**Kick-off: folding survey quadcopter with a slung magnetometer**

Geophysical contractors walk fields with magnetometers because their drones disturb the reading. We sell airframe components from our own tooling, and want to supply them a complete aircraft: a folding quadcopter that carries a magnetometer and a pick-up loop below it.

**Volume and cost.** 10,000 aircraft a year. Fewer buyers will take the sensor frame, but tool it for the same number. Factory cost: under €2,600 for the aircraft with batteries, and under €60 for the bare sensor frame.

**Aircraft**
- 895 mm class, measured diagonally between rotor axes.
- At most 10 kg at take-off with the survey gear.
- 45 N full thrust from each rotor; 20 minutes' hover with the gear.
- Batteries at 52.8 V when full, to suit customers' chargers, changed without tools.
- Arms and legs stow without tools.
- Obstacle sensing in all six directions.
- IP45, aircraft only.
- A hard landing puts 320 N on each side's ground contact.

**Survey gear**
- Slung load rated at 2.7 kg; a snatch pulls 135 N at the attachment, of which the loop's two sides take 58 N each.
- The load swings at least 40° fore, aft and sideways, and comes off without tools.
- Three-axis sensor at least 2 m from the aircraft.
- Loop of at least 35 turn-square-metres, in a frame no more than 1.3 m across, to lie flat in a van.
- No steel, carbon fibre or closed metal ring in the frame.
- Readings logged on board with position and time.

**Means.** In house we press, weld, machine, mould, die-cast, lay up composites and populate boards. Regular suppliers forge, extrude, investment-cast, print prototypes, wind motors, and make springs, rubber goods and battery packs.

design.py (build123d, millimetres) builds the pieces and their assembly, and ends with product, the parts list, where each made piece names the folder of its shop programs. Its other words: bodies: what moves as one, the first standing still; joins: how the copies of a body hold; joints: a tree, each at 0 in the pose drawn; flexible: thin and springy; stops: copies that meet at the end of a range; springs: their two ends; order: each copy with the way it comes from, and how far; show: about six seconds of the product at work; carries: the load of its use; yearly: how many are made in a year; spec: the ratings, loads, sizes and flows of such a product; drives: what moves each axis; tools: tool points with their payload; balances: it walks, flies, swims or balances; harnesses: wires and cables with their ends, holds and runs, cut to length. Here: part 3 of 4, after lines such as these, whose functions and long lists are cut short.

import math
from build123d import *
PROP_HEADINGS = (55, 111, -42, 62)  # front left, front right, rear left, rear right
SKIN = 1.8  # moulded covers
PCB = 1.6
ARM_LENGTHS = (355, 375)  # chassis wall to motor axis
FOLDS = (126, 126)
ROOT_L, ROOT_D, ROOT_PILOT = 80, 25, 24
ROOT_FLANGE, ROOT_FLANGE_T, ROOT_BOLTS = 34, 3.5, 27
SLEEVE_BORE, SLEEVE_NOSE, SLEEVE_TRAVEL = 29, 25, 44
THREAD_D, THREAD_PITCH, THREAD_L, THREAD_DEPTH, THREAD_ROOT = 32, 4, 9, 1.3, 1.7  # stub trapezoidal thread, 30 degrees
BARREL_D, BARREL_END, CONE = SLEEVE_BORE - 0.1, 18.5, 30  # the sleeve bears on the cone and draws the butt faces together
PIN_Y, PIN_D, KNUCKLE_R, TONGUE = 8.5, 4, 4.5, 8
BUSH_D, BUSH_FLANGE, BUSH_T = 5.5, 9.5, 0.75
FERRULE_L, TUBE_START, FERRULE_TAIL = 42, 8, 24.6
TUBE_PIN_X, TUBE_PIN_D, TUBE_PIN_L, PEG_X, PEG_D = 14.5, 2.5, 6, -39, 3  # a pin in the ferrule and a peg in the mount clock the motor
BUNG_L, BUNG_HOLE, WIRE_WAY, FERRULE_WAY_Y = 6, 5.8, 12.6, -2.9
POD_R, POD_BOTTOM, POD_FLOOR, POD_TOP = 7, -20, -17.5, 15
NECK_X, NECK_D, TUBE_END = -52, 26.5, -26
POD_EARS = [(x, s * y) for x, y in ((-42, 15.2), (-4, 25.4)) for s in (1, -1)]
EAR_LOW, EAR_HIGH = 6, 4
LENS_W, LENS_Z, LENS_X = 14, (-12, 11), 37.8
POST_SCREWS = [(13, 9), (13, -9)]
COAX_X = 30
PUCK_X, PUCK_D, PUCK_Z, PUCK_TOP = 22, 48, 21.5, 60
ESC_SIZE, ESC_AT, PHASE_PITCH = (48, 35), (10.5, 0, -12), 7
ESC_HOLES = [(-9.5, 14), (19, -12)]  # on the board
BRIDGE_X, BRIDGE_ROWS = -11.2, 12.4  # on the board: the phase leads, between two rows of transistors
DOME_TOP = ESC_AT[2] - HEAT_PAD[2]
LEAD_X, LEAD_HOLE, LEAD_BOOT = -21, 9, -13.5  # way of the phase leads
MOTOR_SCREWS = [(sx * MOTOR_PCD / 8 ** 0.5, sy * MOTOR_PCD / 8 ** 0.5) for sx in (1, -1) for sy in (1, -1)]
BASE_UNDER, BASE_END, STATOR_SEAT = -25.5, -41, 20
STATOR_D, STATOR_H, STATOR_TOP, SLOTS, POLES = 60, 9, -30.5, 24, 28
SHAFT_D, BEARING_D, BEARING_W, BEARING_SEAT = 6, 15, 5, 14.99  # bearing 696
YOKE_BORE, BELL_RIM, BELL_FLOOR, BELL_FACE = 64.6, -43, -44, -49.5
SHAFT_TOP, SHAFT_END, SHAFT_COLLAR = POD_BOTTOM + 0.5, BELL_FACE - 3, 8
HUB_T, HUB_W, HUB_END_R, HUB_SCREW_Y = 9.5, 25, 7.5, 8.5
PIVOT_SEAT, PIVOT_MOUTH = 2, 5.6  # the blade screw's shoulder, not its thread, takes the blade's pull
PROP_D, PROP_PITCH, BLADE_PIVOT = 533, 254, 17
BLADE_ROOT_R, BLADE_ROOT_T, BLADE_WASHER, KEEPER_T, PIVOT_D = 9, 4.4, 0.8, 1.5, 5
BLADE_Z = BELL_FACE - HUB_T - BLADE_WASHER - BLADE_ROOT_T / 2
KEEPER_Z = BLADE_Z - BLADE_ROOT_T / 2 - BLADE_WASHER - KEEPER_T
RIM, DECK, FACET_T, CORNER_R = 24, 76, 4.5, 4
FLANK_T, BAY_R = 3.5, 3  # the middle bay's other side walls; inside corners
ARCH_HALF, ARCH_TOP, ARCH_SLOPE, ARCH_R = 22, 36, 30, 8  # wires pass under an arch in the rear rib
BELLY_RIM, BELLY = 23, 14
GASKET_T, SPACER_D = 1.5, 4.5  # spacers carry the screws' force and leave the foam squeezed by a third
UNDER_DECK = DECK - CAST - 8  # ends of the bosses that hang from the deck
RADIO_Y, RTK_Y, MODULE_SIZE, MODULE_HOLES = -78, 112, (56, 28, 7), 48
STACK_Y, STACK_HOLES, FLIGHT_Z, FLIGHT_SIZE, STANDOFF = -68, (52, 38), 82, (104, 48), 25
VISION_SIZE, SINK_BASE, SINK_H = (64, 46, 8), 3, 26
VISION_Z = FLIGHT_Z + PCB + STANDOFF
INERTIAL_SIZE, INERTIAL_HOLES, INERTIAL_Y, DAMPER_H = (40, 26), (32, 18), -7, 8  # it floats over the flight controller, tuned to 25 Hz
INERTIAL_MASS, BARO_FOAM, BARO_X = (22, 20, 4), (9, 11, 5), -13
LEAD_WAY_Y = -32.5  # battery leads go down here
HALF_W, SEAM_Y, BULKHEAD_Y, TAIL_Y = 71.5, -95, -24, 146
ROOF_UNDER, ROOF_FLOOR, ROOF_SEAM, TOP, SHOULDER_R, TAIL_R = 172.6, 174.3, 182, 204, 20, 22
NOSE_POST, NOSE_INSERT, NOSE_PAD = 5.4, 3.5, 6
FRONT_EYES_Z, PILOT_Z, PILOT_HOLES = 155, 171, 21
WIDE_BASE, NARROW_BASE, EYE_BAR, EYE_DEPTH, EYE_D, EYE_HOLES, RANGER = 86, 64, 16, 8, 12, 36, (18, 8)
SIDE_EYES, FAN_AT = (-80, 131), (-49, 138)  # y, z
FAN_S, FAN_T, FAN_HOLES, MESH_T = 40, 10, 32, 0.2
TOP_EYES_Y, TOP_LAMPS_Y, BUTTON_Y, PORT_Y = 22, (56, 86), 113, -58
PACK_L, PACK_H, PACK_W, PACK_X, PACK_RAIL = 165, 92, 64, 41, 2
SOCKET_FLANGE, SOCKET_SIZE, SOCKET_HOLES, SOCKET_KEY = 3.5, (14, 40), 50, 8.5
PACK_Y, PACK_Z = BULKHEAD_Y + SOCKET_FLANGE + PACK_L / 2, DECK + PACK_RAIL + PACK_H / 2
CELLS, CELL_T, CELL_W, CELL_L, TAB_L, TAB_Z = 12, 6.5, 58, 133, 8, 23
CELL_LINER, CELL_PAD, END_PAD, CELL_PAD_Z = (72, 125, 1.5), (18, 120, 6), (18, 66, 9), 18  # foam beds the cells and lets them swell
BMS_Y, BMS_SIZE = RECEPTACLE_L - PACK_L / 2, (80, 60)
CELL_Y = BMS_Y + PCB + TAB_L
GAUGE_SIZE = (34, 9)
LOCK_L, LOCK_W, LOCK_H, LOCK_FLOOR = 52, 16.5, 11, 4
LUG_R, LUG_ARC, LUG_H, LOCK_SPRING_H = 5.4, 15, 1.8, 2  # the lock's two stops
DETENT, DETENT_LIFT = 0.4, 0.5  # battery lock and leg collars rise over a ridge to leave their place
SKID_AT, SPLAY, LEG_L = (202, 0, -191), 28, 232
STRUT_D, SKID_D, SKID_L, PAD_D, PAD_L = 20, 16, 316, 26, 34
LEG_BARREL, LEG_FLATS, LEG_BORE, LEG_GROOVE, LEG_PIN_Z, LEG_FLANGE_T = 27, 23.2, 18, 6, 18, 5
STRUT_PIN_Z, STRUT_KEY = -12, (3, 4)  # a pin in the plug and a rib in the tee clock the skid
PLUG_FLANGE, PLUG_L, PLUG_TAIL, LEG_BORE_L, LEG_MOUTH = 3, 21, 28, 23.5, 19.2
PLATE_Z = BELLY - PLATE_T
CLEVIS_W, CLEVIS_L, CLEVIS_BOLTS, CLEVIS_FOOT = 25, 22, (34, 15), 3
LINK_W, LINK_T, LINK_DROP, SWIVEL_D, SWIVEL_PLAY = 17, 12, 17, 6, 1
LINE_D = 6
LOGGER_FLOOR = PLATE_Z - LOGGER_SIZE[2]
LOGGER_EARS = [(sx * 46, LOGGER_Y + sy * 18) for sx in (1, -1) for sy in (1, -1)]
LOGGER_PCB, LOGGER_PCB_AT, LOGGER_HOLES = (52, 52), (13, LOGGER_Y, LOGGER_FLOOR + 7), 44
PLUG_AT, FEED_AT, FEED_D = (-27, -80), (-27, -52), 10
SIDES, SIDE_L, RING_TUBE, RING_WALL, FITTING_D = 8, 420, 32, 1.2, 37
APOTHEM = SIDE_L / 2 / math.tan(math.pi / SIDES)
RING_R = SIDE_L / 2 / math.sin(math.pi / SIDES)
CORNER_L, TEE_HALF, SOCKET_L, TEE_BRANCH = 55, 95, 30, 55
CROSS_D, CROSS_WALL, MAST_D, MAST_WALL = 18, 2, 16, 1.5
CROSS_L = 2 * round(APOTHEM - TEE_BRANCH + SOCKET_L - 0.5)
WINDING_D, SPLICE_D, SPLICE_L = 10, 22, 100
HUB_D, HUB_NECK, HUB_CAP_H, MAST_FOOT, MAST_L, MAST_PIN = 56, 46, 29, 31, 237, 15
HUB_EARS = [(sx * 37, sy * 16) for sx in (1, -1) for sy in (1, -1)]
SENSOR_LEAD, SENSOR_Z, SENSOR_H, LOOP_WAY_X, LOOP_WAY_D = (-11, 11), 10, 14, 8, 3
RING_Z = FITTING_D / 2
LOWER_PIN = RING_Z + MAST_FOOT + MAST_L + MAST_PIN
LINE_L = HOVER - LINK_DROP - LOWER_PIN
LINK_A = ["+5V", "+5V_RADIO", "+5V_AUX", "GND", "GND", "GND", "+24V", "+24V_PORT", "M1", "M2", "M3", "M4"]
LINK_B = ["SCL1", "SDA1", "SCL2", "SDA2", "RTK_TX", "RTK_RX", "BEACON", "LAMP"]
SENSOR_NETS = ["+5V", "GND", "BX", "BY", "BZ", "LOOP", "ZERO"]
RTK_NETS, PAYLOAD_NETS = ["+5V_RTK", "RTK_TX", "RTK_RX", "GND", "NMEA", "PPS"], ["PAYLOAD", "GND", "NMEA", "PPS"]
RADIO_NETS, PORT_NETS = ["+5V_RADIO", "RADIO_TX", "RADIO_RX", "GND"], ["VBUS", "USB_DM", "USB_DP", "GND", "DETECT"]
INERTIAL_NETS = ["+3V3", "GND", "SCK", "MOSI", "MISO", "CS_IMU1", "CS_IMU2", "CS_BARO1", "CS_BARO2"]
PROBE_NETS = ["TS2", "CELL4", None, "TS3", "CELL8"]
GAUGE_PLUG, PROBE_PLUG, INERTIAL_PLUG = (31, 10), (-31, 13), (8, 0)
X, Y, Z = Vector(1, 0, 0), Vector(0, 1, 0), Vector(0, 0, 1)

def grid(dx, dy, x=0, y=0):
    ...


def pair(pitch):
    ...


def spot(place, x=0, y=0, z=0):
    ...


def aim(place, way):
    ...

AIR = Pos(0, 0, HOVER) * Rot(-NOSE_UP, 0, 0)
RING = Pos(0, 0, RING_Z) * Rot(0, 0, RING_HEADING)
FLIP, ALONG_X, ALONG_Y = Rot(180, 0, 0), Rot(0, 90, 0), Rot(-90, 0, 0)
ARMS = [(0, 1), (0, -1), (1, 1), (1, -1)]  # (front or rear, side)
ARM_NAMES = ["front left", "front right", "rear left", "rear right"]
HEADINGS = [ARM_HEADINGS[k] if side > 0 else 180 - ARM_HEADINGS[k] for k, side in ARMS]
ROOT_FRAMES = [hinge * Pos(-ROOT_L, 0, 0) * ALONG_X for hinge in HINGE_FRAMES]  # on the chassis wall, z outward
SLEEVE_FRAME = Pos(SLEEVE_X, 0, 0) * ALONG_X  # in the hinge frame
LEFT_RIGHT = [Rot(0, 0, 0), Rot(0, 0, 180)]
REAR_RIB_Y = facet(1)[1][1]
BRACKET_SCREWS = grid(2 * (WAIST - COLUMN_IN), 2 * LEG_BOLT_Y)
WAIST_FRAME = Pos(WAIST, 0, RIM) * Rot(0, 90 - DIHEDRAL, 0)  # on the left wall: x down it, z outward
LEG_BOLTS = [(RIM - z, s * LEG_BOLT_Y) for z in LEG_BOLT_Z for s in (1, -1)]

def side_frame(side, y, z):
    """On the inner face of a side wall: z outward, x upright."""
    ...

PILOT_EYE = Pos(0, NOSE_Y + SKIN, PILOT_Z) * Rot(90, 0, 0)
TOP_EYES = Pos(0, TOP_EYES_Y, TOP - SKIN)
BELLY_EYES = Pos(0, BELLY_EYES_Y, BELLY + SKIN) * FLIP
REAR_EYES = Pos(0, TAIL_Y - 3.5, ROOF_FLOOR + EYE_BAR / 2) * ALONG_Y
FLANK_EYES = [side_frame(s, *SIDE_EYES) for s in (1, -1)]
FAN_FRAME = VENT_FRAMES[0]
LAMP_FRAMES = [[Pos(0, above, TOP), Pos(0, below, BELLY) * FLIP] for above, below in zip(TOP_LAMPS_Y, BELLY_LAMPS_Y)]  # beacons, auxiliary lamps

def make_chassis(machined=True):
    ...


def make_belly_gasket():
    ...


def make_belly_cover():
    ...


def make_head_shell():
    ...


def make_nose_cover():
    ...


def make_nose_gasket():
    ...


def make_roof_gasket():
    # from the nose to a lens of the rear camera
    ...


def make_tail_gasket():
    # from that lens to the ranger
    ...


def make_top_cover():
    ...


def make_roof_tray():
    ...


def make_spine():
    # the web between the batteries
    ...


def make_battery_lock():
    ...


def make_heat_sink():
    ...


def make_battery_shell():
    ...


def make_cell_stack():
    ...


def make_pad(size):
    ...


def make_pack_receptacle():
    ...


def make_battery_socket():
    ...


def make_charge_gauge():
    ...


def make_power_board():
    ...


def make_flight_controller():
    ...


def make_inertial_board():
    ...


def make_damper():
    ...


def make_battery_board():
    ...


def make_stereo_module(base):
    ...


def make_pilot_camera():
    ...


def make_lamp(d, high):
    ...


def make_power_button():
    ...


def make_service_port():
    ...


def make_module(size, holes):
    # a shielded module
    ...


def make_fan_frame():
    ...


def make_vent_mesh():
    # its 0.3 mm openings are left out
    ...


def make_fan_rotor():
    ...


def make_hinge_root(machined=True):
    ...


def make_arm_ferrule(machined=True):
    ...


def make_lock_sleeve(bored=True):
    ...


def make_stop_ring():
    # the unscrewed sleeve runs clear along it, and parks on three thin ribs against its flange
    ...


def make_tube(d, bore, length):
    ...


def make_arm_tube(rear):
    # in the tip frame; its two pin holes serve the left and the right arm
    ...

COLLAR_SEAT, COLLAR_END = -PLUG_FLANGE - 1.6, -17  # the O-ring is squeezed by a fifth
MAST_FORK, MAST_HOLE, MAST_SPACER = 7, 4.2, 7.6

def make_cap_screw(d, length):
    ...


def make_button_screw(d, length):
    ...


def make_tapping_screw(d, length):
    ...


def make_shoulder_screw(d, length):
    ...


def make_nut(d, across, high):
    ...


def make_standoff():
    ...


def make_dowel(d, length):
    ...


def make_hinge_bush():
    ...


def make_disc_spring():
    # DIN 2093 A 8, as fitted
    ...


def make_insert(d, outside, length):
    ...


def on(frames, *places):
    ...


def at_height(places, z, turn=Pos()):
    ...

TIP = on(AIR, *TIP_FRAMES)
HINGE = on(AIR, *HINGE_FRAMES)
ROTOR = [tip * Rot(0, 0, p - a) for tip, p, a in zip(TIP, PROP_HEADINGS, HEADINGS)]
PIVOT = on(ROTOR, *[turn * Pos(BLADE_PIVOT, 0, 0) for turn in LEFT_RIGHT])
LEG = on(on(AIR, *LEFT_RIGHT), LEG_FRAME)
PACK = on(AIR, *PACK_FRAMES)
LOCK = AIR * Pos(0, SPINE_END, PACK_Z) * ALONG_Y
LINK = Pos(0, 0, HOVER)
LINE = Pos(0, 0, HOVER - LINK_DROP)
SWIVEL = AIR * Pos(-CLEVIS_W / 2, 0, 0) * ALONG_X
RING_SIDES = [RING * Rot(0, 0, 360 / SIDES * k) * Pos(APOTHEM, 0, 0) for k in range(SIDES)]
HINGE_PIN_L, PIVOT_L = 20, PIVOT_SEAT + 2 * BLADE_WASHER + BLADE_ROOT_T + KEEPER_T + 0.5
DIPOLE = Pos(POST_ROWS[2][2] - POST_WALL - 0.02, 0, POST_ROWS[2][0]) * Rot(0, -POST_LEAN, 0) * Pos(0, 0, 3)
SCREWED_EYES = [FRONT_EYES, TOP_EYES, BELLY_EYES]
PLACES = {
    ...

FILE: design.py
    "Stereo camera": on(AIR, *FLANK_EYES, TOP_EYES, BELLY_EYES, REAR_EYES),
    "Pilot camera": on(AIR, PILOT_EYE),
    "Camera screw": on(on(AIR, *SCREWED_EYES), *at_height(pair(EYE_HOLES), -EYE_DEPTH, FLIP)) + on(AIR * PILOT_EYE, *at_height(pair(PILOT_HOLES), -EYE_DEPTH, FLIP)),
    "Flank screw": on(on(AIR, *FLANK_EYES), *at_height(pair(EYE_HOLES), SKIN)),
    "Flank nut": on(on(AIR, *FLANK_EYES), *at_height(pair(EYE_HOLES), -EYE_DEPTH, FLIP)),
    "Beacon": on(AIR, *LAMP_FRAMES[0]),
    "Auxiliary lamp": on(AIR, *LAMP_FRAMES[1]),
    "Power button": on(AIR, Pos(0, BUTTON_Y, TOP)),
    "Expansion port": on(AIR, Pos(0, PORT_Y, TOP)),
    "Hinge root": HINGE,
    "Root screw": on(on(AIR, *ROOT_FRAMES), *at_height(grid(ROOT_BOLTS, ROOT_BOLTS), ROOT_FLANGE_T)),
    "Arm ferrule": HINGE,
    "Hinge pin": on(HINGE, Pos(0, PIN_Y, -HINGE_PIN_L / 2)),
    "Hinge bush": on(HINGE, Pos(0, PIN_Y, TONGUE / 2), Pos(0, PIN_Y, -TONGUE / 2) * FLIP),
    "Hinge spring": on(HINGE, *[Pos(0, PIN_Y, 0) * side * Pos(0, 0, TONGUE / 2 + BUSH_T) for side in (Pos(), FLIP)]),
    "Tube pin": on(HINGE, Pos(TUBE_PIN_X, 0, BARREL_D / 2 - 0.25 - TUBE_PIN_L)),
    "Lock sleeve": on(HINGE, SLEEVE_FRAME),
    "Stop ring": on(HINGE, Pos(FERRULE_L, 0, 0) * ALONG_X),
    "Front arm tube": TIP[:2],
    "Rear arm tube": TIP[2:],
    "Cable bung": on(HINGE, Pos(-ROOT_L - 4, 0, 0) * ALONG_X) + on(TIP, Pos(TUBE_END - 2, 0, 0) * Rot(0, -90, 0)),
    "Motor mount": TIP,
    "Tip cover": TIP,
    "Tip screw": on(TIP, *at_height(POD_EARS, EAR_HIGH)),
    "Lamp lens": on(TIP, Pos(LENS_X, 0, 0) * ALONG_X),
    "Heat pad": on(TIP, *[Pos(ESC_AT[0] + BRIDGE_X + x, 0, DOME_TOP) for x, _ in pair(BRIDGE_ROWS)]),
    "Speed controller": on(TIP, Pos(*ESC_AT)),
    "Controller screw": on(on(TIP, Pos(*ESC_AT)), *at_height(ESC_HOLES, PCB)),
    "Aerial post": TIP[:2],
    "Post screw": on(TIP[:2], *at_height(POST_SCREWS, POD_TOP - SKIN, FLIP)),
    "Dipole": on(TIP[:2], DIPOLE),
    "GNSS antenna": on(TIP[2:], Pos(PUCK_X, 0, 0)),
    "Antenna screw": on(TIP[2:], *at_height(POST_SCREWS, POD_TOP - SKIN, FLIP)),
    "Radome": on(TIP[2:], Pos(PUCK_X, 0, 0)),
    "Motor base": TIP,
    "Motor screw": on(TIP, *at_height(MOTOR_SCREWS, POD_FLOOR)),
    "Motor stator": TIP,
    "Bearing outer ring": on(TIP, Pos(0, 0, POD_BOTTOM - BEARING_W), Pos(0, 0, BASE_END)),
    "Bearing inner ring": on(TIP, Pos(0, 0, POD_BOTTOM - BEARING_W), Pos(0, 0, BASE_END)),
    "Motor rotor ring": ROTOR,
    "Motor bell": ROTOR,
    "Motor shaft": ROTOR,
    "Bearing spring": on(ROTOR, Pos(0, 0, POD_BOTTOM)),
    "Shaft washer": on(ROTOR, Pos(0, 0, SHAFT_TOP)),
    "Shaft screw": on(ROTOR, Pos(0, 0, SHAFT_TOP + 0.8)),
    "Propeller hub": on(ROTOR, Pos(0, 0, BELL_FACE - HUB_T)),
    "Hub screw": on(ROTOR, *at_height([(0, HUB_SCREW_Y), (0, -HUB_SCREW_Y)], BELL_FACE - HUB_T, FLIP)),
    "Blade CCW": on(PIVOT[2:6], Pos(0, 0, BLADE_Z)),
    "Blade CW": on(PIVOT[:2] + PIVOT[6:], Pos(0, 0, BLADE_Z)),
    "Blade washer": on(PIVOT, Pos(0, 0, BLADE_Z + BLADE_ROOT_T / 2), Pos(0, 0, KEEPER_Z + KEEPER_T)),
    "Blade keeper": on(ROTOR, Pos(0, 0, KEEPER_Z)),
    "Blade spring": on(PIVOT, Pos(0, 0, KEEPER_Z - 0.5)),
    "Blade screw": on(PIVOT, Pos(0, 0, BELL_FACE - HUB_T + PIVOT_SEAT) * FLIP),
    "Leg socket": on(AIR, *LEFT_RIGHT),
    "Leg screw": on(on(on(AIR, *LEFT_RIGHT), WAIST_FRAME), *at_height(LEG_BOLTS, LEG_FLANGE_T)),
    "Leg pin": on(LEG, Pos(0, -11, LEG_PIN_Z) * ALONG_Y),
    "Leg plug": LEG,
    "Leg collar": LEG,
    "Collar O-ring": on(LEG, Pos(0, 0, (COLLAR_SEAT - PLUG_FLANGE) / 2)),
    "Strut": LEG,
    "Strut pin": on(LEG, Pos(0, -STRUT_D / 2, STRUT_PIN_Z) * ALONG_Y),
    "Skid tee": on(LEG, Pos(0, 0, -LEG_L)),
    "Skid": on(LEG, Pos(0, -SKID_L / 2, -LEG_L) * ALONG_Y),
    "Skid pad": on(LEG, *[turn * Pos(0, SKID_L / 2, -LEG_L) * ALONG_Y for turn in LEFT_RIGHT]),
    "Belly bracket": on(AIR, Pos(0, 0, PLATE_Z)),
    "Bracket screw": on(AIR, *at_height(BRACKET_SCREWS, PLATE_Z, FLIP)),
    "Clevis": [AIR],
    "Clevis screw": on(AIR, *at_height(grid(*CLEVIS_BOLTS), PLATE_Z - CLEVIS_FOOT, FLIP)),
    "Clevis bolt": [SWIVEL],
    "Cardan link": [LINK],
    "Release pin": [LINE * Pos(0, -LINK_T / 2, 0) * Rot(90, 0, 0)],
    "Swivel washer": on(SWIVEL, Pos(0, 0, -1), Pos(0, 0, -2)),  # they fill the bolt's neck, so that the nut has its full thread
    "Swivel nut": on(SWIVEL, Pos(0, 0, -2) * FLIP),
    "Line": [LINE],
    "Logger box": [AIR],
    "Logger screw": on(AIR, *at_height(LOGGER_EARS, PLATE_Z - 3, FLIP)),
    "Logger board": on(AIR, Pos(*LOGGER_PCB_AT)),
    "Logger board screw": on(AIR * Pos(*LOGGER_PCB_AT), *at_height(grid(LOGGER_HOLES, LOGGER_HOLES), PCB)),
    "Grommet": on(AIR, Pos(*FEED_AT, PLATE_Z)),
    "Sensor socket": on(AIR, Pos(*PLUG_AT, LOGGER_FLOOR)),
    "Socket nut": on(AIR, Pos(*PLUG_AT, LOGGER_FLOOR + SKIN)),
    "Sensor plug": on(AIR, Pos(*PLUG_AT, LOGGER_FLOOR)),
    "Ring corner": [RING * Rot(0, 0, 360 / SIDES * (k + 0.5)) * Pos(RING_R, 0, 0) * half for half in (FLIP, Pos()) for k in range(SIDES)],
    "Ring tube": on([side for k, side in enumerate(RING_SIDES) if k % 4], Pos(0, CORNER_L - SOCKET_L - SIDE_L / 2, 0) * ALONG_Y),
    "Short ring tube": on(RING_SIDES[::4], *[turn * Pos(0, TEE_HALF - SOCKET_L, 0) * ALONG_Y for turn in LEFT_RIGHT]),
    "Ring tee": [side * half * Rot(0, 0, 90) for half in (FLIP, Pos()) for side in RING_SIDES[::4]],
    "Cross tube": on(RING, Pos(-CROSS_L / 2, 0, 0) * ALONG_X),
    "Winding": [RING],
    "Hub base": [RING],
    "Hub cap": [RING],
    "Hub bolt": on(RING, *at_height(HUB_EARS, 4.4)),
    "Hub nut": on(RING, *at_height(HUB_EARS, -4.4, FLIP)),
    "Field sensor": on(RING, Pos(0, 0, SENSOR_Z)),
    "Mast": on(RING, Pos(0, 0, MAST_FOOT)),
    "Mast head": [Pos(0, 0, LOWER_PIN - MAST_PIN)],
    "Mast spacer": [Pos(-MAST_SPACER / 2, 0, LOWER_PIN) * ALONG_X],
    "Mast bolt": [Pos(MAST_FORK, 0, LOWER_PIN) * ALONG_X],
    "Mast nut": [Pos(-MAST_FORK, 0, LOWER_PIN) * ALONG_X * FLIP],
}


def copies(name, piece):
    return [place * piece for place in PLACES[name]]


def named(name, *numbers):
    """The names of those copies, or of all."""
    return [f"{name}-{n}" for n in numbers or range(1, len(PLACES[name]) + 1)]


def share(k, count, *names):
    """The copies that belong to the k-th of count like sub-assemblies."""
    return [c for name in names for c in named(name)[k * len(PLACES[name]) // count:(k + 1) * len(PLACES[name]) // count]]


def place_of(copy):
    name, _, number = copy.rpartition("-")
    return PLACES[name][int(number) - 1]


def put(names, way=Z, travel=30, frame=None, **more):
    """A step of the order; way is in that frame, or in the first copy's own."""
    names = [names] if isinstance(names, str) else names
    return {"put": names, "from": aim(frame or place_of(names[0]), way), "travel": travel, **more}


def group(name, first, *steps):
    return {"group": name, "steps": [{"put": [first]}, *steps]}


def hinge(name, parent, child, frame, way=Z, **more):
    return {"name": name, "type": "hinge", "on": parent, "moves": child, "at": frame.position, "axis": aim(frame, way), **more}


def detented(name, parent, frame, turn, holds_by):
    """A piece that turns once it has risen over its ridge."""
    return {**hinge(name, parent, name, frame, holds_by=holds_by), "type": "turn-slide", "range": {"turn": turn, "slide": [0, DETENT_LIFT]}, "after": {f"{name}.slide": DETENT_LIFT}}


# ---- Bodies, joints, joins and order of assembly
BLADE_STOP = round(180 - math.degrees(math.atan2(HUB_SCREW_Y, BLADE_PIVOT) + math.asin((BLADE_ROOT_R + 2.75) / math.hypot(BLADE_PIVOT, HUB_SCREW_Y))))  # the root meets a hub screw's head
STOW_TRAIL = 22  # folded blades trail this far outside their tube
SLEEVE_OFF = 360 * SLEEVE_TRAVEL / THREAD_PITCH  # it leaves its thread after two and a half turns
BLADES = [named("Blade CW", 1, 2), named("Blade CCW", 1, 2), named("Blade CCW", 3, 4), named("Blade CW", 3, 4)]
RING_PIECES = ("Ring corner", "Ring tube", "Short ring tube", "Ring tee", "Cross tube", "Winding", "Hub base", "Hub cap", "Hub bolt", "Hub nut", "Field sensor", "Mast", "Mast head", "Mast spacer", "Mast bolt", "Mast nut")
CELL_FOAM = ("Cell liner", "Cell pad", "End pad")
bodies = {"airframe": ["Chassis-1"], "fan": ["Fan rotor-1"], "battery lock": ["Battery lock-1"], "cardan link": ["Cardan link-1", "Release pin-1"], "line": ["Line-1"], "sensor frame": share(0, 1, *RING_PIECES)}
joints = [hinge("fan", "airframe", "fan", AIR * FAN_FRAME),
          detented("battery lock", "airframe", LOCK, [0, 90], ["Battery lock-1", "Spine-1"]),
          hinge("swing fore", "airframe", "cardan link", LINK, X, range=[-45, 45], slack=True, lifted=True),
          hinge("swing side", "cardan link", "line", LINE, Y, range=[-45, 45], slack=True, lifted=True),
          hinge("frame tilt", "line", "sensor frame", Pos(0, 0, LOWER_PIN), X, range=[-45, 45], slack=True, lifted=True)]
stops = [{"joint": "battery lock.turn", "at": a, "between": ["Battery lock-1", "Spine-1"]} for a in (0, 90)]
drives = [{"joint": "fan", "by": ["Fan frame-1", "Fan rotor-1"], "rated": 0.001, "peak": 0.002, "speed": 36000}]
joins = [["Sensor plug-1", "Sensor socket-1", "press"],  # held by its own push-pull latch
         ["Lock insert-1", "Spine-1", "press"], *[[c, "Head shell-1", "press"] for c in named("Nose insert")],  # knurled, and set hot
         *[[c, "Inertial board-1", "glue"] for c in ("Inertial weight-1", "Barometer foam-1")], *[[c, pcb, "snap"] for c in named("Damper") for pcb in ("Flight controller-1", "Inertial board-1")],
         ["Stereo camera-5", "Roof tray-1", "glue"], ["Nose gasket-1", "Nose cover-1", "glue"], *[[c, "Top cover-1", "glue"] for c in share(0, 1, "Roof gasket", "Tail gasket")], *[[c, "Head shell-1", "glue"] for c in named("Vent mesh")],
         *[[c, "Top cover-1", "glue"] for c in ("Beacon-1", "Auxiliary lamp-1", "Power button-1", "Expansion port-1")], *[[c, "Belly cover-1", "glue"] for c in ("Beacon-2", "Auxiliary lamp-2")]]
order = [
    {"put": ["Chassis-1"]}, put("Spine-1"), put(named("Spine screw", 1, 2, 3), travel=70),
    group("head", "Head shell-1", put(named("Nose insert")), *[put(c, -Z, 20) for c in named("Vent mesh")],
          *[step for k in (0, 1) for step in ({"put": [f"Stereo camera-{k + 1}"], "path": [aim(AIR * FLANK_EYES[k], -Z * 8), aim(AIR, Z * 120)]},
                                              put(share(k, 2, "Flank screw")), put(share(k, 2, "Flank nut"), travel=10))],
          put(["Fan frame-1", "Fan rotor-1"], -X, 90), put(named("Fan screw")), put(named("Fan nut"), travel=6), put(named("Battery socket"), Y), put(named("Socket screw"), travel=90)),
    put("@head", frame=AIR, travel=130), put(named("Head screw"), travel=120),
    put("Power board-1", travel=70), put(named("Power board screw"), travel=70), put(["Radio module-1", "RTK receiver-1"], -Z, 70), put(named("Module screw"), travel=70),
    group("inertial unit", "Inertial board-1", put("Inertial weight-1"), put("Barometer foam-1"), put(named("Damper"), -Z)), group("flight unit", "Flight controller-1", put("@inertial unit", frame=AIR)),
    put("@flight unit", -Y, 70, AIR), put(named("Standoff"), travel=120), put("Vision processor-1", travel=90), put("Heat sink-1", travel=90), put(named("Sink screw"), travel=90),
    put("Roof tray-1"), put(named("Spine screw", 4, 5, 6)), put("Stereo camera-5", frame=AIR),
]
stowed, unlocked = {}, {}

for k, arm in enumerate(ARM_NAMES):
    n, rear = k + 1, k // 2
    tube = f"{('Front', 'Rear')[rear]} arm tube-{k % 2 + 1}"
    aerial = share(k % 2, 2, "GNSS antenna", "Radome", "Antenna screw") if rear else share(k, 2, "Aerial post", "Dipole", "Post screw")
    bushes, outers, inners, washers = (share(k, 4, name) for name in ("Hinge bush", "Bearing outer ring", "Bearing inner ring", "Blade washer"))
    bodies[f"{arm} arm"] = [tube, f"Cable bung-{n + 4}", *aerial, *share(k, 4, "Arm ferrule", "Hinge bush", "Tube pin", "Stop ring", "Motor mount", "Tip cover", "Tip screw", "Lamp lens", "Heat pad", "Speed controller", "Controller screw",
                                                                        "Motor base", "Motor screw", "Motor stator", "Bearing outer ring")]
    bodies[f"{arm} sleeve"] = [f"Lock sleeve-{n}"]
    bodies[f"{arm} rotor"] = share(k, 4, "Motor bell", "Motor rotor ring", "Motor shaft", "Bearing inner ring", "Bearing spring", "Shaft washer", "Shaft screw", "Propeller hub", "Hub screw", "Blade washer", "Blade keeper", "Blade spring", "Blade screw")
    folds_left = 1 if (ARMS[k][1] > 0) != rear else -1
    unlocked[f"{arm} sleeve"] = SLEEVE_OFF
    stow = {f"{arm} rotor": (HEADINGS[k] - PROP_HEADINGS[k] + 90 + folds_left * STOW_TRAIL) % 360, f"{arm} blade A": 90, f"{arm} blade B": -90, f"{arm} sleeve": SLEEVE_OFF}
    stowed.update(stow)
    joints += [hinge(f"{arm} fold", "airframe", f"{arm} arm", HINGE[k] * Pos(0, PIN_Y, 0), range=[0, FOLDS[rear]], holds_by=[f"Hinge spring-{2 * n}", bushes[1]],
                     after={**{j: v for j, v in stowed.items() if j.startswith(ARM_NAMES[k - 2])}, f"{ARM_NAMES[k - 2]} fold": FOLDS[0], **stow} if rear else stow),
               {**hinge(f"{arm} sleeve", f"{arm} arm", f"{arm} sleeve", HINGE[k], X), "type": "screw", "pitch": THREAD_PITCH, "range": [0, SLEEVE_OFF], "comes_out": True,
                "holds_by": [f"Lock sleeve-{n}", f"Arm ferrule-{n}"]},
               hinge(f"{arm} rotor", f"{arm} arm", f"{arm} rotor", TIP[k] * Pos(0, 0, STATOR_TOP))]
    stops += [{"joint": f"{arm} fold", "at": a, "between": [f"Arm ferrule-{n}", f"Hinge root-{n}"]} for a in (0, FOLDS[rear])]
    stops += [{"joint": f"{arm} sleeve", "at": a, "between": [f"Lock sleeve-{n}", f"{seat}-{n}"]} for a, seat in ((0, "Arm ferrule"), (SLEEVE_OFF, "Stop ring"))]
    drives.append({"joint": f"{arm} rotor", "by": [f"Motor stator-{n}", f"Motor rotor ring-{n}"], "rated": 0.8, "peak": 1.4, "speed": 28800})
    for j, (letter, blade) in enumerate(zip("AB", BLADES[k])):
        bodies[f"{arm} blade {letter}"] = [blade]
        joints.append(hinge(f"{arm} blade {letter}", f"{arm} rotor", f"{arm} blade {letter}", place_of(blade), range=[-BLADE_STOP, BLADE_STOP], holds_by=[washers[2 * j + 1], blade]))
    joins += [[f"Hinge pin-{n}", f"Hinge root-{n}", "press"], *[[b, f"Arm ferrule-{n}", "press"] for b in bushes], [f"Tube pin-{n}", f"Arm ferrule-{n}", "press"], [tube, f"Arm ferrule-{n}", "glue"], [tube, f"Motor mount-{n}", "glue"],
              [f"Cable bung-{n}", f"Hinge root-{n}", "press"], [f"Cable bung-{n + 4}", tube, "press"], [aerial[1], aerial[0], "glue"], [f"Lamp lens-{n}", f"Motor mount-{n}", "glue"], [f"Stop ring-{n}", tube, "glue"],
              [f"Motor stator-{n}", f"Motor base-{n}", "glue"], [f"Motor rotor ring-{n}", f"Motor bell-{n}", "glue"], [f"Motor shaft-{n}", f"Motor bell-{n}", "press"],
              *[[b, f"Motor base-{n}", "press"] for b in outers], *[[b, f"Motor shaft-{n}", "glue"] for b in inners], *[[c, f"Motor mount-{n}", "glue"] for c in share(k, 4, "Heat pad")]]
    order += [
        put(f"Hinge root-{n}", X), put(share(k, 4, "Root screw"), travel=100),
        group(f"{arm} bell", f"Motor bell-{n}", put(f"Motor shaft-{n}"), put(f"Motor rotor ring-{n}")),
        group(f"{arm} motor", f"Motor base-{n}", put([outers[0], inners[0]]), put([outers[1], inners[1]], -Z), put(f"Motor stator-{n}", -Z), put(f"@{arm} bell", -Z, 40, TIP[k]),
              put(f"Bearing spring-{n}"), put(f"Shaft washer-{n}"), put(f"Shaft screw-{n}")),
        group(f"{arm} arm", f"Arm ferrule-{n}", *[put(b) for b in bushes], put(tube, X, 50), put(f"Tube pin-{n}"), put(share(k, 4, "Hinge spring"))),
        put(f"@{arm} arm", X, 20, HINGE[k]), put(f"Hinge pin-{n}"),  # the springs ride in on a slave pin, which the hinge pin drives out
        {"put": [f"Lock sleeve-{n}"], "path": [aim(HINGE[k], X * 3 * THREAD_PITCH), aim(HINGE[k], X * 300)], "lead": THREAD_PITCH, "at": HINGE[k].position},
        put(f"Stop ring-{n}", travel=260), put(f"Cable bung-{n}", -Z, 10), put(f"Cable bung-{n + 4}", -Z),
        group(f"{arm} tip", f"Motor mount-{n}", put(f"@{arm} motor", -Z, 40, TIP[k]), put(share(k, 4, "Motor screw")), put(share(k, 4, "Heat pad")), put(f"Speed controller-{n}"), put(share(k, 4, "Controller screw")), put(f"Lamp lens-{n}", frame=TIP[k])),
        put(f"@{arm} tip", -Z, frame=TIP[k]),
        group(f"{arm} aerial", aerial[0], put(aerial[1], Z if rear else -Z, 80)),
        group(f"{arm} cover", f"Tip cover-{n}", put(f"@{arm} aerial", frame=TIP[k]), put(aerial[2:])),
        put(f"@{arm} cover", frame=TIP[k]), put(share(k, 4, "Tip screw")),
        group(f"{arm} propeller", f"Propeller hub-{n}", put(washers[::2], -Z), put(BLADES[k], -Z), put(washers[1::2], -Z), put(f"Blade keeper-{n}", -Z),  # stacked hub down on guide pins, then balanced
              put(share(k, 4, "Blade spring"), -Z), put(share(k, 4, "Blade screw"))),
        put(f"@{arm} propeller", -Z, frame=TIP[k]), put(share(k, 4, "Hub screw")),
    ]

order += [
    group("roof", "Top cover-1", put("Stereo camera-3", -Z), put(named("Camera screw", 3, 4)), put(["Beacon-1", "Auxiliary lamp-1", "Power button-1", "Expansion port-1"]), put(share(0, 1, "Roof gasket", "Tail gasket"), -Z, frame=AIR)),
    put("@roof", frame=AIR), put(named("Roof screw")),
    group("nose", "Nose cover-1", put(["Front stereo camera-1", "Pilot camera-1"], -Z, 60), put(named("Camera screw", 1, 2, 7, 8), travel=60), put("Nose gasket-1", -Z)),
    put("@nose", -Y, frame=AIR), put(named("Nose screw"), travel=50),
    group("belly", "Belly cover-1", put("Stereo camera-4", -Z), put(named("Camera screw", 5, 6)), put(["Beacon-2", "Auxiliary lamp-2"])),
    put("Belly gasket-1", -Z), put("@belly", -Z, frame=AIR), put(named("Belly spacer"), -Z), put(named("Belly washer")), put(named("Belly screw")),
    put("Belly bracket-1", -Z), put(named("Bracket screw")), put("Grommet-1", -Z), put("Clevis-1", -Z), put(named("Clevis screw")),
    group("logger", "Logger box-1", put("Sensor socket-1", -Z), put("Socket nut-1"), {"put": ["Logger board-1"], "path": [aim(AIR, -X * 4), aim(AIR, Z * 30)]}, put(named("Logger board screw"))),
    put("@logger", -Z, frame=AIR), put(named("Logger screw")),
]

for k, side in enumerate(("left", "right")):
    n, shells, pads = k + 1, share(k, 2, "Battery shell"), share(k, 2, "Skid pad")
    bodies[f"{side} leg"] = share(k, 2, "Leg plug", "Strut", "Strut pin", "Collar O-ring", "Skid tee", "Skid", "Skid pad")
    bodies[f"{side} collar"] = [f"Leg collar-{n}"]
    bodies[f"{side} battery"] = share(k, 2, "Battery shell", "Cell stack", *CELL_FOAM, "Battery board", "Pack receptacle", "Charge gauge")
    joints += [{**hinge(f"{side} leg", "airframe", f"{side} leg", LEG[k], -Z), "type": "slide", "range": [0, PLUG_L - 1], "comes_out": True, "after": {f"{side} collar.turn": 90}, "holds_by": [f"Leg collar-{n}", f"Leg socket-{n}"]},
               detented(f"{side} collar", f"{side} leg", LEG[k], [-2, 92], [f"Collar O-ring-{n}", f"Leg collar-{n}"]),
               {**hinge(f"{side} battery", "airframe", f"{side} battery", PACK[k], Y), "type": "slide", "range": [0, 180], "comes_out": True, "after": {"battery lock.turn": 90}, "holds_by": ["Battery lock-1", shells[k]]}]
    stops += [{"joint": f"{side} leg", "at": 0, "between": [f"Leg plug-{n}", f"Leg socket-{n}"]}, {"joint": f"{side} battery", "at": 0, "between": [f"Pack receptacle-{n}", f"Battery socket-{n}"]}]
    stops += [{"joint": f"{side} collar.turn", "at": a, "between": [f"Leg collar-{n}", f"Leg socket-{n}"]} for a in (-2, 92)]
    joins += [[f"Leg pin-{n}", f"Leg socket-{n}", "press"], [f"Strut pin-{n}", f"Leg plug-{n}", "press"], [f"Strut-{n}", f"Leg plug-{n}", "glue"], [f"Strut-{n}", f"Skid tee-{n}", "glue"], [f"Skid-{n}", f"Skid tee-{n}", "glue"], *[[p, f"Skid-{n}", "press"] for p in pads],
              [*shells, "weld"],  # along the two flanges; sealant closes the ends
              *[[c, f"Cell stack-{n}", "glue"] for c in share(k, 2, *CELL_FOAM)], [f"Cell liner-{2 * n - 1}", shells[0], "glue"],
              [f"Cell stack-{n}", f"Battery board-{n}", "solder"], [f"Pack receptacle-{n}", f"Battery board-{n}", "solder"],
              *[[c, shell, "glue"] for c in share(k, 2, "Pack receptacle", "Charge gauge") for shell in shells]]
    order += [
        group(f"{side} socket", f"Leg socket-{n}", put(f"Leg pin-{n}", travel=40)), put(f"@{side} socket", frame=AIR * LEFT_RIGHT[k] * WAIST_FRAME), put(share(k, 2, "Leg screw")),
        group(f"{side} strut", f"Strut-{n}", put(f"Leg plug-{n}"), put(f"Collar O-ring-{n}", -Z, LEG_L), put(f"Strut pin-{n}")), put(f"@{side} strut", -Z, frame=LEG[k]),
        put(f"Leg collar-{n}", -Z, LEG_L + 10, turn={"at": LEG[k].position, "axis": aim(LEG[k], Z), "angle": 90}),
        group(f"{side} skid", f"Skid-{n}", put(f"Skid tee-{n}", Y, 200), *[put(p, travel=40) for p in pads]), put(f"@{side} skid", -Z, 40, LEG[k]),
        group(f"{side} cells", f"Battery board-{n}", put(f"Pack receptacle-{n}", -Y), put(f"Cell stack-{n}", Y), put(share(k, 2, *CELL_FOAM))),
        group(f"{side} battery", shells[0], put(f"@{side} cells", -Z, 70, PACK[k]), put(f"Charge gauge-{n}", -Z, 50, PACK[k]), put(shells[1], travel=50)),
        put(f"@{side} battery", Y, 180, AIR),
    ]

order += [put("Lock insert-1"), put("Battery lock-1"), put("Lock spring-1"), put("Lock screw-1")]

ring_steps, long_tubes = [], iter(named("Ring tube"))
for k in range(SIDES):  # each side is laid into the lower shells of its two corners
    before, after, n = (k - 1) % SIDES + 1, k + 1, k // 4 + 1
    if k % 4:
        side = [next(long_tubes)]
    else:
        side = [f"Short ring tube-{2 * n}", f"Ring tee-{n}", f"Short ring tube-{2 * n - 1}"]
        joins += [[c, f"Ring tee-{half}", "glue"] for c in (side[0], side[-1], "Cross tube-1") for half in (n, n + 2)] + [[f"Ring tee-{n + 2}", side[1], "glue"]]
    joins += [[c, f"Ring corner-{corner + half}", "glue"] for c, corner in ((side[0], before), (side[-1], after)) for half in (0, SIDES)]
    joins += [[c, f"Ring corner-{after}", "glue"] for c in (f"Ring corner-{after + SIDES}", "Winding-1")]
    ring_steps += [put(c, Z if "tube" in c else -Z, frame=RING) for c in (*side, f"Ring corner-{after}")]

joins += [["Cross tube-1", "Hub base-1", "glue"], ["Field sensor-1", "Hub base-1", "glue"], ["Mast-1", "Hub cap-1", "glue"], ["Mast head-1", "Mast-1", "glue"]]
order += [
    group("sensor frame", f"Ring corner-{SIDES}", *ring_steps[:-1], {"put": ["Winding-1"], "in_place": "threaded"}, put("Cross tube-1", frame=RING),
          put("Hub base-1", -Z, 40), put("Field sensor-1"), put(share(1, 2, "Ring corner", "Ring tee")), put("Hub cap-1"), put(named("Hub bolt")), put(named("Hub nut")), put("Mast-1"), put("Mast head-1")),
    put("Cardan link-1", -Z), put("Clevis bolt-1", travel=35), *[put(c, -Z, 15) for c in named("Swivel washer")], put("Swivel nut-1", travel=15),
    put("Line-1", -Z), put("Release pin-1"),
    put("Mast spacer-1"), put("@sensor frame", Y, 30, Pos()), put("Mast bolt-1"), put("Mast nut-1"), put("Sensor plug-1", -Z),
]


# ---- Wiring
# VBAT   52.8 V full, 21 A in hover: two packs (monitor, switches, 30 A fuse, isolated data lines) > AWG12 battery leads > 30 A fuses > power board > a 15 A fuse for each AWG16 arm harness
#        > speed controllers, which measure and limit their current > phase leads > motors, 5.3 A each, 17 A for seconds
# +24V   converter on the power board > a fuse for each branch: 1 A > link A > vision link (processor and its seven cameras); 1 A > payload feed > logger;
# 0.75 A > link A > Q4 > expansion lead. Q4 stays off until DETECT reads an accessory's coding resistor; the port gives 0.5 A
# +5V    converter on the power board > a fuse for each branch: 0.5 A > link A > flight controller > inertial lead; 1 A > link A > radio lead;
#        1 A > fan lead (Q3), beacons (Q1) and lamps (Q2); 0.5 A > RTK lead
# Logger 5 V 0.15 A from its own low-noise regulator > socket lead > sensor cable > fluxgate and loop preamplifier; position (NMEA) and time (PPS) come with the payload feed
# A pack is woken by its own key, and its charge switch stays off while the other pack stands higher
# The flight controller sets each motor over M1 to M4, and stops them all on the power button; the motors have no sensors and no brakes
# The cameras' video goes from the vision processor to the radio by the Ethernet pairs of the video lead
COLOURS = ["white", "yellow", "green", "blue", "orange", "violet", "grey", "brown"]
CAMERA_NETS = ["+3V3", "GND", "CLK_P", "CLK_N", "DATA_P", "DATA_N", "SCL", "SDA"]
SENSOR_CABLE_D, LINE_TIES, FIRST_TIE = 4.2, 8, 95


def air(x, y, z):
    return spot(AIR, x, y, z)


def header(board_copy, ref, **more):
    return {"board": board_copy, "ref": ref, **more}


def end(copy, by, frame, at, out, row=X, **more):
    return {"on": copy, "by": by, "at": spot(frame, *at), "out": aim(frame, out), "row": aim(frame, row), **more}


def hold(frame, at, along, **by):
    return {**by, "at": spot(frame, *at), "along": aim(frame, along)}


def colour(net, pin):
    return "black" if net == "GND" else "red" if net[0] == "+" or net in ("PAYLOAD", "VBUS") else COLOURS[pin % len(COLOURS)]


def fine_wires(nets, a, b, amps=0.4, first=1, wire="AWG28 {} PTFE"):
    """Pin by pin from a, beginning at its pin first, to b."""
    return [[net, f"{a}.{first + k}", f"{b}.{k + 1}", wire.format(colour(net, first + k)), amps] for k, net in enumerate(nets) if net]


def cores(nets, amps):
    return [[net, str(pin), str(pin), colour(net, pin), amps] for pin, net in enumerate(nets, 1)]


def lead(name, after, a, b, via, nets=(), amps=0.4, **holds):
    """A harness without branches; without nets it is a camera cable."""
    content = {"wires": fine_wires(nets, "a", "b", amps)} if nets else {"cables": [{"kind": "8x0.03 camera cable", "d": 2, "from": "a", "to": "b", "cores": cores(CAMERA_NETS, 0.2)}]}
    return {"name": name, "after": after, "ends": {"a": a, "b": b}, "holds": holds, "runs": [["a", *via, "b"]], **content}


def camera_lead(name, after, camera, socket, out, via, back=EYE_DEPTH, **holds):
    processor = end("Vision processor-1", "JST SH 8", AIR, (*socket, VISION_MID), out, out.cross(Z), keyed="label")
    return lead(f"{name} camera cable", after, processor, end(camera, "JST SH 8", place_of(camera), (0, 0, -back), -Z, keyed="label"), via, **holds)


POWER, FLIGHT, LOGGER = "Power board-1", "Flight controller-1", "Logger board-1"
VISION_MID, MODULE_MID = VISION_Z + VISION_SIZE[2] / 2, UNDER_DECK - MODULE_SIZE[2] / 2
VISION_SIDE, VISION_FRONT, VISION_BACK = VISION_SIZE[0] / 2, STACK_Y - VISION_SIZE[1] / 2, STACK_Y + VISION_SIZE[1] / 2
harnesses = []

for k, arm in enumerate(ARM_NAMES):
    (rear, s), n, tip = ARMS[k], k + 1, TIP[k]
    controller = f"Speed controller-{n}"
    aerial = end(f"GNSS antenna-{n - 2}", "lead", tip, (COAX_X, 0, POD_TOP), -Z) if rear else end(f"Dipole-{n}", "lead", tip * DIPOLE, (-1.4, 0, 1), -Z)
    coupler = {"by": "U.FL", "at": spot(tip, 4, 0, 5), "row": aim(tip, Y), "body": f"{arm} arm"}
    receiver = end(("Radio module-1", "RTK receiver-1")[rear], "U.FL", AIR, (s * 10, (RADIO_Y + 9, RTK_Y - 9)[rear], UNDER_DECK - MODULE_SIZE[2]), -Z, exit=aim(AIR, Y))
    supply, control, coax = (([95, air(s * 36, -42, 46), air(s * 13, -20, 32)], [65, air(s * 52, -38, 56), air(s * 56, -18, 60)], [70, air(s * 36, -48, 57)]),
                             ([75, air(s * 32, 42, 34)], [60, air(s * 45, 52, 50), air(s * 55, 36, 59)], [68, air(s * 32, 60, 38), "arch", 58, air(s * 13, 116, 46)]))[rear]
    harnesses += [
        {"name": f"{arm} arm harness", "after": f"Stop ring-{n}",  # drawn through before the bungs go in
         "ends": {"supply": header(POWER, f"J{n + 2}", keyed="label"), "control": header(POWER, f"J{n + 6}", keyed="label"), "receiver": receiver,
                  "pads": header(controller, "J1", out=aim(tip, Z), after=f"@{arm} tip"), "throttle": header(controller, "J3", after=f"@{arm} tip"), "aerial": {**coupler, "out": aim(tip, -Z), "exit": aim(tip, -X), "mates": f"{arm} aerial lead.plug"}},
         "holds": {"root": hold(HINGE[k], (BUNG_L / 2 - ROOT_L - 4, 0, 0), X, by=f"Cable bung-{n}", after=f"Cable bung-{n}"),
                   "tip": hold(tip, (TUBE_END - 2 - BUNG_L / 2, 0, 0), X, by=f"Cable bung-{n + 4}", after=f"Cable bung-{n + 4}"),
                   **({"arch": hold(AIR, (s * 16, REAR_RIB_Y, ARCH_TOP - 0.7), Y, by="tape", on="Chassis-1")} if rear else {})},
         "runs": [["root", *supply, "supply"], ["root", *control, "control"], ["root", *coax, "receiver"], {"via": ["root", ARM_LENGTHS[rear] - 5, spot(HINGE[k], 0, FERRULE_WAY_Y), "tip"], "cover": "braid"},
                  ["tip", 65, spot(tip, -8, -9, 5), spot(tip, 8, -14, 4), "pads"], ["tip", 60, spot(tip, -8, 10, 5), spot(tip, 9, 14, 4), "throttle"], ["tip", 38, "aerial"]],
         "wires": [[f"ARM{n}>VBAT", "supply.2", "pads.1", "AWG16 red silicone", 8], ["GND>MINUS", "supply.1", "pads.2", "AWG16 black silicone", 8], *fine_wires([f"M{n}>THROTTLE", "GND"], "control", "throttle", 0.01)],
         "cables": [{"kind": "coax", "d": 1.13, "from": "receiver", "to": "aerial", "amps": 0.05}]},
        {"name": f"{arm} aerial lead", "after": f"@{arm} aerial",  # the aerial's own pigtail, plugged as the cover goes on
         "ends": {"aerial": aerial, "plug": {**coupler, "out": aim(tip, Z), "exit": aim(tip, X), "mates": f"{arm} arm harness.aerial"}},
         "runs": [["aerial", (60, 38)[rear], spot(tip, COAX_X, 0, 10), "plug"]],
         "cables": [{"kind": "coax", "d": 1.13, "from": "aerial", "to": "plug", "amps": 0.05}]},
        {"name": f"{arm} phase leads", "after": f"Controller screw-{2 * n}",
         "ends": {"motor": end(f"Motor stator-{n}", "lead", tip, (LEAD_X, 0, LEAD_BOOT), Z, Y, pitch=2.4), "pads": header(controller, "J2", out=aim(tip, Z))},
         "runs": [["motor", 32, spot(tip, -10, 0, -3), "pads"]],
         "wires": [[phase, f"motor.{j}", f"pads.{j}", f"AWG18 {shade} silicone", 8] for j, phase, shade in ((1, "U", "yellow"), (2, "V", "blue"), (3, "W", "black"))]},
    ]

for k, (side, s) in enumerate((("left", 1), ("right", -1))):
    n, foot = k + 1, PACK_Z - SOCKET_SIZE[1] / 2
    harnesses += [
        {"name": f"{side} battery lead", "after": "Power board screw-4",
         "ends": {"socket": end(f"Battery socket-{n}", "lead", AIR, (s * PACK_X, LEAD_WAY_Y, foot), -Z, pitch=3), "supply": header(POWER, f"J{n}", keyed="either fits"), "data": header(POWER, f"J{n + 10}", keyed="label")},
         "holds": {"fork": hold(AIR, (s * PACK_X, LEAD_WAY_Y, UNDER_DECK + 4), Z)},
         "runs": [["socket", 35, "fork", 80, air(s * 33, -20, 26), "supply"], ["fork", 60, air(s * 54, -24, 66), air(s * 59, -6, 67), "data"]],
         "wires": [["GND", "socket.1", "supply.1", "AWG12 black silicone", 21], [f"PACK_{side[0].upper()}", "socket.4", "supply.2", "AWG12 red silicone", 21], *fine_wires([f"SCL{n}", f"SDA{n}"], "socket", "data", 0.01, 2)]},
        lead(f"{side} gauge lead", f"Charge gauge-{n}", header(f"Battery board-{n}", "J3"), end(f"Charge gauge-{n}", "lead", PACK[k], (GAUGE_SIZE[0] / 2, PACK_L / 2 - 4, 0), X, Z, pitch=1),
             [72, spot(PACK[k], 41, BMS_Y + 10, -GAUGE_PLUG[1]), "tape", 100, spot(PACK[k], 41, 70, 0), spot(PACK[k], 34, 77, 0)], ["+3V3", "LEDS", "KEY", "GND"], 0.03, tape=hold(PACK[k], (CELLS * CELL_T / 2 + 1, 0, -4), Y, by="tape", on=f"Cell stack-{n}")),
        lead(f"{side} probe lead", f"Cell stack-{n}", header(f"Battery board-{n}", "J4"), end(f"Cell stack-{n}", "lead", PACK[k], (0.1 - CELLS * CELL_T / 2 - 0.5, CELL_Y + 30, 0), -Y, Z, pitch=1),
             [48, spot(PACK[k], -41, BMS_Y + 8, -PROBE_PLUG[1])], PROBE_NETS, 0.01),
        camera_lead(side, "Sink screw-4", f"Stereo camera-{n}", (s * VISION_SIDE, SIDE_EYES[0] + 2), X * s, [35]),
    ]

LINE_SIDE = aim(RING, Vector(*SENSOR_LEAD).normalized())
TIE_PITCH = (LINE_L - FIRST_TIE - 120) / (LINE_TIES - 1)
sensor_ties = {f"line {j + 1}": hold(LINE, LINE_SIDE * (LINE_D + SENSOR_CABLE_D) / 2 - Z * (FIRST_TIE + j * TIE_PITCH), Z, tie="Line-1") for j in range(LINE_TIES)}
sensor_ties |= {f"mast {j + 1}": hold(Pos(0, 0, RING_Z + z), LINE_SIDE * (MAST_D + SENSOR_CABLE_D + 0.2) / 2, Z, tie="Mast-1") for j, z in enumerate((190, 90))}
SENSOR_LENGTHS = [*[round(TIE_PITCH) + 1] * (LINE_TIES - 1), 225, 101, 68]

harnesses += [
    lead("link A", "@flight unit", header(POWER, "J13"), header(FLIGHT, "J1"), [60, air(10, -36, 76), air(11, -41, 99)], LINK_A, 0.5),
    lead("link B", "@flight unit", header(POWER, "J14"), header(FLIGHT, "J2"), [60, air(-10, -36, 76), air(-11, -41, 99)], LINK_B, 0.1),
    lead("radio lead", "@flight unit", header(FLIGHT, "J3"), end("Radio module-1", "JST GH 4", AIR, (0, RADIO_Y + MODULE_SIZE[1] / 2, MODULE_MID), Y), [75, air(0, -48, 99), air(0, -40, 82), air(0, -48, 65)], RADIO_NETS, 0.5),
    {"name": "inertial lead", "after": "@inertial unit", "ends": {"a": header(FLIGHT, "J8"), "b": header("Inertial board-1", "J1")}, "runs": [["a", 45, air(24, STACK_Y + INERTIAL_Y, 104), "b"]],
     "wires": fine_wires(INERTIAL_NETS, "a", "b", 0.02, wire="AWG30 {} silicone")},
    {"name": "video lead", "after": "Sink screw-4",
     "ends": {"a": end("Vision processor-1", "JST SH 4", AIR, (-VISION_SIDE, STACK_Y + 9, VISION_MID), -X, Y), "b": end("Radio module-1", "JST SH 4", AIR, (-15, RADIO_Y + MODULE_SIZE[1] / 2, MODULE_MID), Y)},
     "runs": [{"via": ["a", 95, air(-38, -48, 106), air(-22, -38, 90), air(-17, -44, 68), "b"], "cover": "twisted"}], "wires": fine_wires(["TX_P", "TX_N", "RX_P", "RX_N"], "a", "b", 0.02)},
    lead("RTK lead", "Module screw-4", header(POWER, "J15"), end("RTK receiver-1", "JST GH 6", AIR, (-8, RTK_Y - MODULE_SIZE[1] / 2, MODULE_MID), -Y), [45, "arch", 36], RTK_NETS, 0.2,
         arch=hold(AIR, (-8, REAR_RIB_Y, ARCH_TOP - 1.4), Y, by="tape", on="Chassis-1")),
    lead("vision link", "Sink screw-4", header(FLIGHT, "J4", keyed="label"), end("Vision processor-1", "JST GH 5", AIR, (VISION_SIDE, STACK_Y + 4, VISION_MID), X, Y), [35], ["+24V", "VISION_TX", "VISION_RX", "GND"], 0.35),
    lead("fan lead", "@flight unit", header(FLIGHT, "J5"), end("Fan frame-1", "lead", AIR * FAN_FRAME, (FAN_S / 2, 0, -FAN_T / 2), X, Y, pitch=1), [40], ["+5V_AUX", "FAN"], 0.18),
    lead("expansion lead", "@roof", header(FLIGHT, "J7", keyed="label"), end("Expansion port-1", "lead", place_of("Expansion port-1"), (0, 0, -10), -Z, pitch=1), [81, air(-60, -66, 120), "tape", 119, air(-50, -60, 185), air(-22, -58, 160)],
         PORT_NETS, 0.5, tape=hold(AIR * side_frame(-1, -62, 164), (0, 0, -1.1), X, by="tape", on="Head shell-1")),
    camera_lead("front", "Roof screw-4", "Front stereo camera-1", (-10, VISION_FRONT), -Y, [110, air(-22, -108, 130), air(-10, -106, 152)]),
    camera_lead("pilot", "Roof screw-4", "Pilot camera-1", (10, VISION_FRONT), -Y, [120, air(22, -108, 130), air(12, -100, 165)], 14),
    camera_lead("top", "Stereo camera-5", "Stereo camera-3", (-14, VISION_BACK), Y, [90, air(-14, -33, 140), air(-12, -32, 174), "tape", 75, air(-14, 30, 180), air(-4, 36, 182)],
                tape=hold(AIR, (-12, -14, ROOF_FLOOR + 1.1), Y, by="tape", on="Roof tray-1")),
    camera_lead("rear", "Stereo camera-5", "Stereo camera-5", (14, VISION_BACK), Y, [150, air(14, -33, 140), air(14, -26, 181), "tape", 100], tape=hold(AIR, (14, 40, ROOF_FLOOR + 1.1), Y, by="tape", on="Roof tray-1")),
    camera_lead("belly", "Sink screw-4", "Stereo camera-4", (0, VISION_BACK), Y, [32, "tape", 135, air(0, -32, 70), air(0, -60, 40), air(0, -40, 20), "floor", 70, air(0, 32, 38)],
                tape=hold(AIR, (0, BULKHEAD_Y - 3.5, 90), Z, by="tape", on="Head shell-1"), floor=hold(AIR, (0, 0, BELLY + SKIN + 1.1), Y, by="tape", on="Belly cover-1")),
    {"name": "roof harness", "after": "Stereo camera-5",
     "ends": {"plug": header(FLIGHT, "J6"), **{name: end(copy, "solder", place_of(copy), (0, 0, -deep), -Z, pitch=2.5) for name, copy, deep in (("beacon", "Beacon-1", 6), ("lamp", "Auxiliary lamp-1", 6), ("button", "Power button-1", 9))}},
     "holds": {"tape": hold(AIR, (-26, -12, ROOF_FLOOR + 1.3), Y, by="tape", on="Roof tray-1"), "fork": hold(AIR, (-18, 44, 186), Y)},
     "runs": [["plug", 125, air(-46, -52, 150), air(-30, -32, 177), "tape", 85, air(-42, 18, 182), "fork"], ["fork", 30, "beacon"], ["fork", 60, "lamp"], ["fork", 85, air(-16, 90, 184), "button"]],
     "wires": [*fine_wires(["+5V_AUX", "BEACON"], "plug", "beacon", 0.1), *fine_wires(["+5V_AUX", "LAMP"], "plug", "lamp", 0.1, 3), *fine_wires(["BUTTON", "GND"], "plug", "button", 0.01, 5)]},
    {"name": "belly harness", "after": "Belly gasket-1",
     "ends": {"plug": header(POWER, "J16"), **{name: end(copy, "solder", place_of(copy), (0, 0, -6), -Z, pitch=2.5) for name, copy in (("beacon", "Beacon-2"), ("lamp", "Auxiliary lamp-2"))}},
     "holds": {"fork": hold(AIR, (16, 72, 40), Vector(0, 0.6, -0.8))},
     "runs": [["plug", 37, "fork"], ["fork", 63, air(13, REAR_RIB_Y, 27), air(8, 100, 28), "beacon"], ["fork", 78, air(18, REAR_RIB_Y, 28), air(14, 108, 28), air(3, 113, 38), "lamp"]],
     "wires": [*fine_wires(["+5V_AUX", "BEACON"], "plug", "beacon", 0.1), *fine_wires(["+5V_AUX", "LAMP"], "plug", "lamp", 0.1, 3)]},
    lead("payload feed", "Belly gasket-1", header(POWER, "J17"), header(LOGGER, "J1", fitted_in_place=True),
         [42, "tape", 96, air(-54, -30, 26), air(-32, -49, 25), "grommet", 66, air(*FEED_AT, 1), air(-18, -42, 1), air(2, -43, 4), air(1, -53, 7)], PAYLOAD_NETS, 0.1,
         grommet=hold(AIR, (*FEED_AT, PLATE_Z - 0.9), Z, by="Grommet-1"), tape=hold(AIR * LEFT_RIGHT[1] * WAIST_FRAME, (-20, 0, -FLANK_T - 1.1), X, by="tape", on="Chassis-1")),
    lead("socket lead", "Logger board screw-4", header(LOGGER, "J2"), end("Sensor socket-1", "lead", place_of("Sensor socket-1"), (0, 0, 6), Z, Y, pitch=1), [33], SENSOR_NETS, 0.06),
    lead("loop lead", "Field sensor-1", end("Winding-1", "solder", RING, (APOTHEM - SPLICE_D / 2, 0, 0), -X, Y, pitch=2), end("Field sensor-1", "lead", RING, (-4, 13, SENSOR_Z), -Z, pitch=1),
         [532, spot(RING, CROSS_L / 2), spot(RING, LOOP_WAY_X + 12), spot(RING, LOOP_WAY_X, CROSS_D / 2 - 1), spot(RING, 2, 13, -2)], ["COIL_A", "COIL_B"], 0.01),
    {"name": "sensor cable",
     "ends": {"plug": end("Sensor socket-1", "M12 8", place_of("Sensor plug-1"), (0, 0, -50), -Z, drawn="Sensor plug-1", fitted_in_place=True), "sensor": end("Field sensor-1", "lead", place_of("Field sensor-1"), (*SENSOR_LEAD, SENSOR_H), Z)},
     "holds": sensor_ties,
     "runs": [["plug", 200, spot(LINK, -26, -75, -112), spot(LINK, -10, -20, -72), *[step for tied in zip(sensor_ties, SENSOR_LENGTHS) for step in tied], "sensor"]],
     "cables": [{"kind": "7x0.14 screened robot cable", "d": SENSOR_CABLE_D, "from": "plug", "to": "sensor", "cores": cores(SENSOR_NETS, 0.06)}]},
]

if __name__ == "__main__":
    assembly = Compound(children=[
        *copies("Chassis", make_chassis()),  # Chassis
        *copies("Belly gasket", make_belly_gasket()),  # Belly gasket
        *copies("Belly cover", make_belly_cover()),  # Belly cover
        *copies("Head shell", make_head_shell()),  # Head shell
        *copies("Nose cover", make_nose_cover()),  # Nose cover
        *copies("Top cover", make_top_cover()),  # Top cover
        *copies("Roof tray", make_roof_tray()),  # Roof tray
        *copies("Spine", make_spine()),  # Spine
        *copies("Belly spacer", make_tube(SPACER_D, 3.2, RIM - BELLY)),  # Belly spacer
        *copies("Belly washer", make_tube(7, 3.2, 0.5)),  # Belly washer
        *copies("Belly screw", make_cap_screw(3, 16)),  # Belly screw
        *copies("Head screw", make_button_screw(3, 8)),  # Head screw
        *copies("Nose gasket", make_nose_gasket()),  # Nose gasket
        *copies("Nose insert", make_insert(2.5, NOSE_INSERT, 4)),  # Nose insert
        *copies("Nose screw", make_cap_screw(2.5, 6)),  # Nose screw
        *copies("Roof gasket", make_roof_gasket()),  # Roof gasket
        *copies("Tail gasket", make_tail_gasket()),  # Tail gasket
        *copies("Roof screw", make_tapping_screw(2.9, 9.5)),  # Roof screw
        *copies("Spine screw", make_tapping_screw(2.9, 9.5)),  # Spine screw
        *copies("Battery lock", make_battery_lock()),  # Battery lock
        *copies("Lock insert", make_insert(4, 5, 8)),  # Lock insert
        *copies("Lock screw", make_shoulder_screw(PIVOT_D, LOCK_FLOOR + LOCK_SPRING_H)),  # Lock screw
        *copies("Lock spring", make_tube(8, 5.3, LOCK_SPRING_H)),  # Lock spring
        *copies("Battery shell", make_battery_shell()),  # Battery shell
        *copies("Cell stack", make_cell_stack()),  # Cell stack
        *copies("Cell liner", make_pad(CELL_LINER)),  # Cell liner
        *copies("Cell pad", make_pad(CELL_PAD)),  # Cell pad
        *copies("End pad", make_pad(END_PAD)),  # End pad
        *copies("Battery board", make_battery_board()),  # Battery board
        *copies("Pack receptacle", make_pack_receptacle()),  # Pack receptacle
        *copies("Charge gauge", make_charge_gauge()),  # Charge gauge
        *copies("Battery socket", make_battery_socket()),  # Battery socket
        *copies("Socket screw", make_button_screw(2.5, 5)),  # Socket screw
        *copies("Power board", make_power_board()),  # Power board
        *copies("Power board screw", make_button_screw(3, 6)),  # Power board screw
        *copies("Radio module", make_module(MODULE_SIZE, pair(MODULE_HOLES))),  # Radio module
        *copies("RTK receiver", make_module(MODULE_SIZE, pair(MODULE_HOLES))),  # RTK receiver
        *copies("Module screw", make_cap_screw(3, 12)),  # Module screw
        *copies("Flight controller", make_flight_controller()),  # Flight controller
        *copies("Inertial board", make_inertial_board()),  # Inertial board
        *copies("Inertial weight", make_pad(INERTIAL_MASS)),  # Inertial weight
        *copies("Barometer foam", make_pad(BARO_FOAM)),  # Barometer foam
        *copies("Damper", make_damper()),  # Damper
        *copies("Standoff", make_standoff()),  # Standoff
        *copies("Vision processor", make_module(VISION_SIZE, grid(*STACK_HOLES))),  # Vision processor
        *copies("Heat sink", make_heat_sink()),  # Heat sink
        *copies("Sink screw", make_cap_screw(3, 16)),  # Sink screw
        *copies("Fan frame", make_fan_frame()),  # Fan frame
        *copies("Fan rotor", make_fan_rotor()),  # Fan rotor
        *copies("Fan screw", make_button_screw(3, 16)),  # Fan screw
        *copies("Fan nut", make_nut(3, 5.5, 2.4)),  # Fan nut
        *copies("Vent mesh", make_vent_mesh()),  # Vent mesh
        *copies("Front stereo camera", make_stereo_module(WIDE_BASE)),  # Front stereo camera
        *copies("Stereo camera", make_stereo_module(NARROW_BASE)),  # Stereo camera
        *copies("Pilot camera", make_pilot_camera()),  # Pilot camera
        *copies("Camera screw", make_tapping_screw(2.2, 6.5)),  # Camera screw
        *copies("Flank screw", make_cap_screw(2, 12)),  # Flank screw
        *copies("Flank nut", make_nut(2, 4, 1.6)),  # Flank nut
        *copies("Beacon", make_lamp(20, 10)),  # Beacon
        *copies("Auxiliary lamp", make_lamp(19, 2.4)),  # Auxiliary lamp
        *copies("Power button", make_power_button()),  # Power button
        *copies("Expansion port", make_service_port()),  # Expansion port
        *copies("Hinge root", make_hinge_root()),  # Hinge root
        *copies("Root screw", make_cap_screw(3, 8)),  # Root screw
        *copies("Arm ferrule", make_arm_ferrule()),  # Arm ferrule
        *copies("Hinge pin", make_dowel(PIN_D, HINGE_PIN_L)),  # Hinge pin
        *copies("Hinge bush", make_hinge_bush()),  # Hinge bush
        *copies("Hinge spring", make_disc_spring()),  # Hinge spring
        *copies("Tube pin", make_dowel(TUBE_PIN_D, TUBE_PIN_L)),  # Tube pin
        *copies("Lock sleeve", make_lock_sleeve()),  # Lock sleeve
        *copies("Stop ring", make_stop_ring()),  # Stop ring
        *copies("Front arm tube", make_arm_tube(0)),  # Front arm tube
        *copies("Rear arm tube", make_arm_tube(1)),  # Rear arm tube
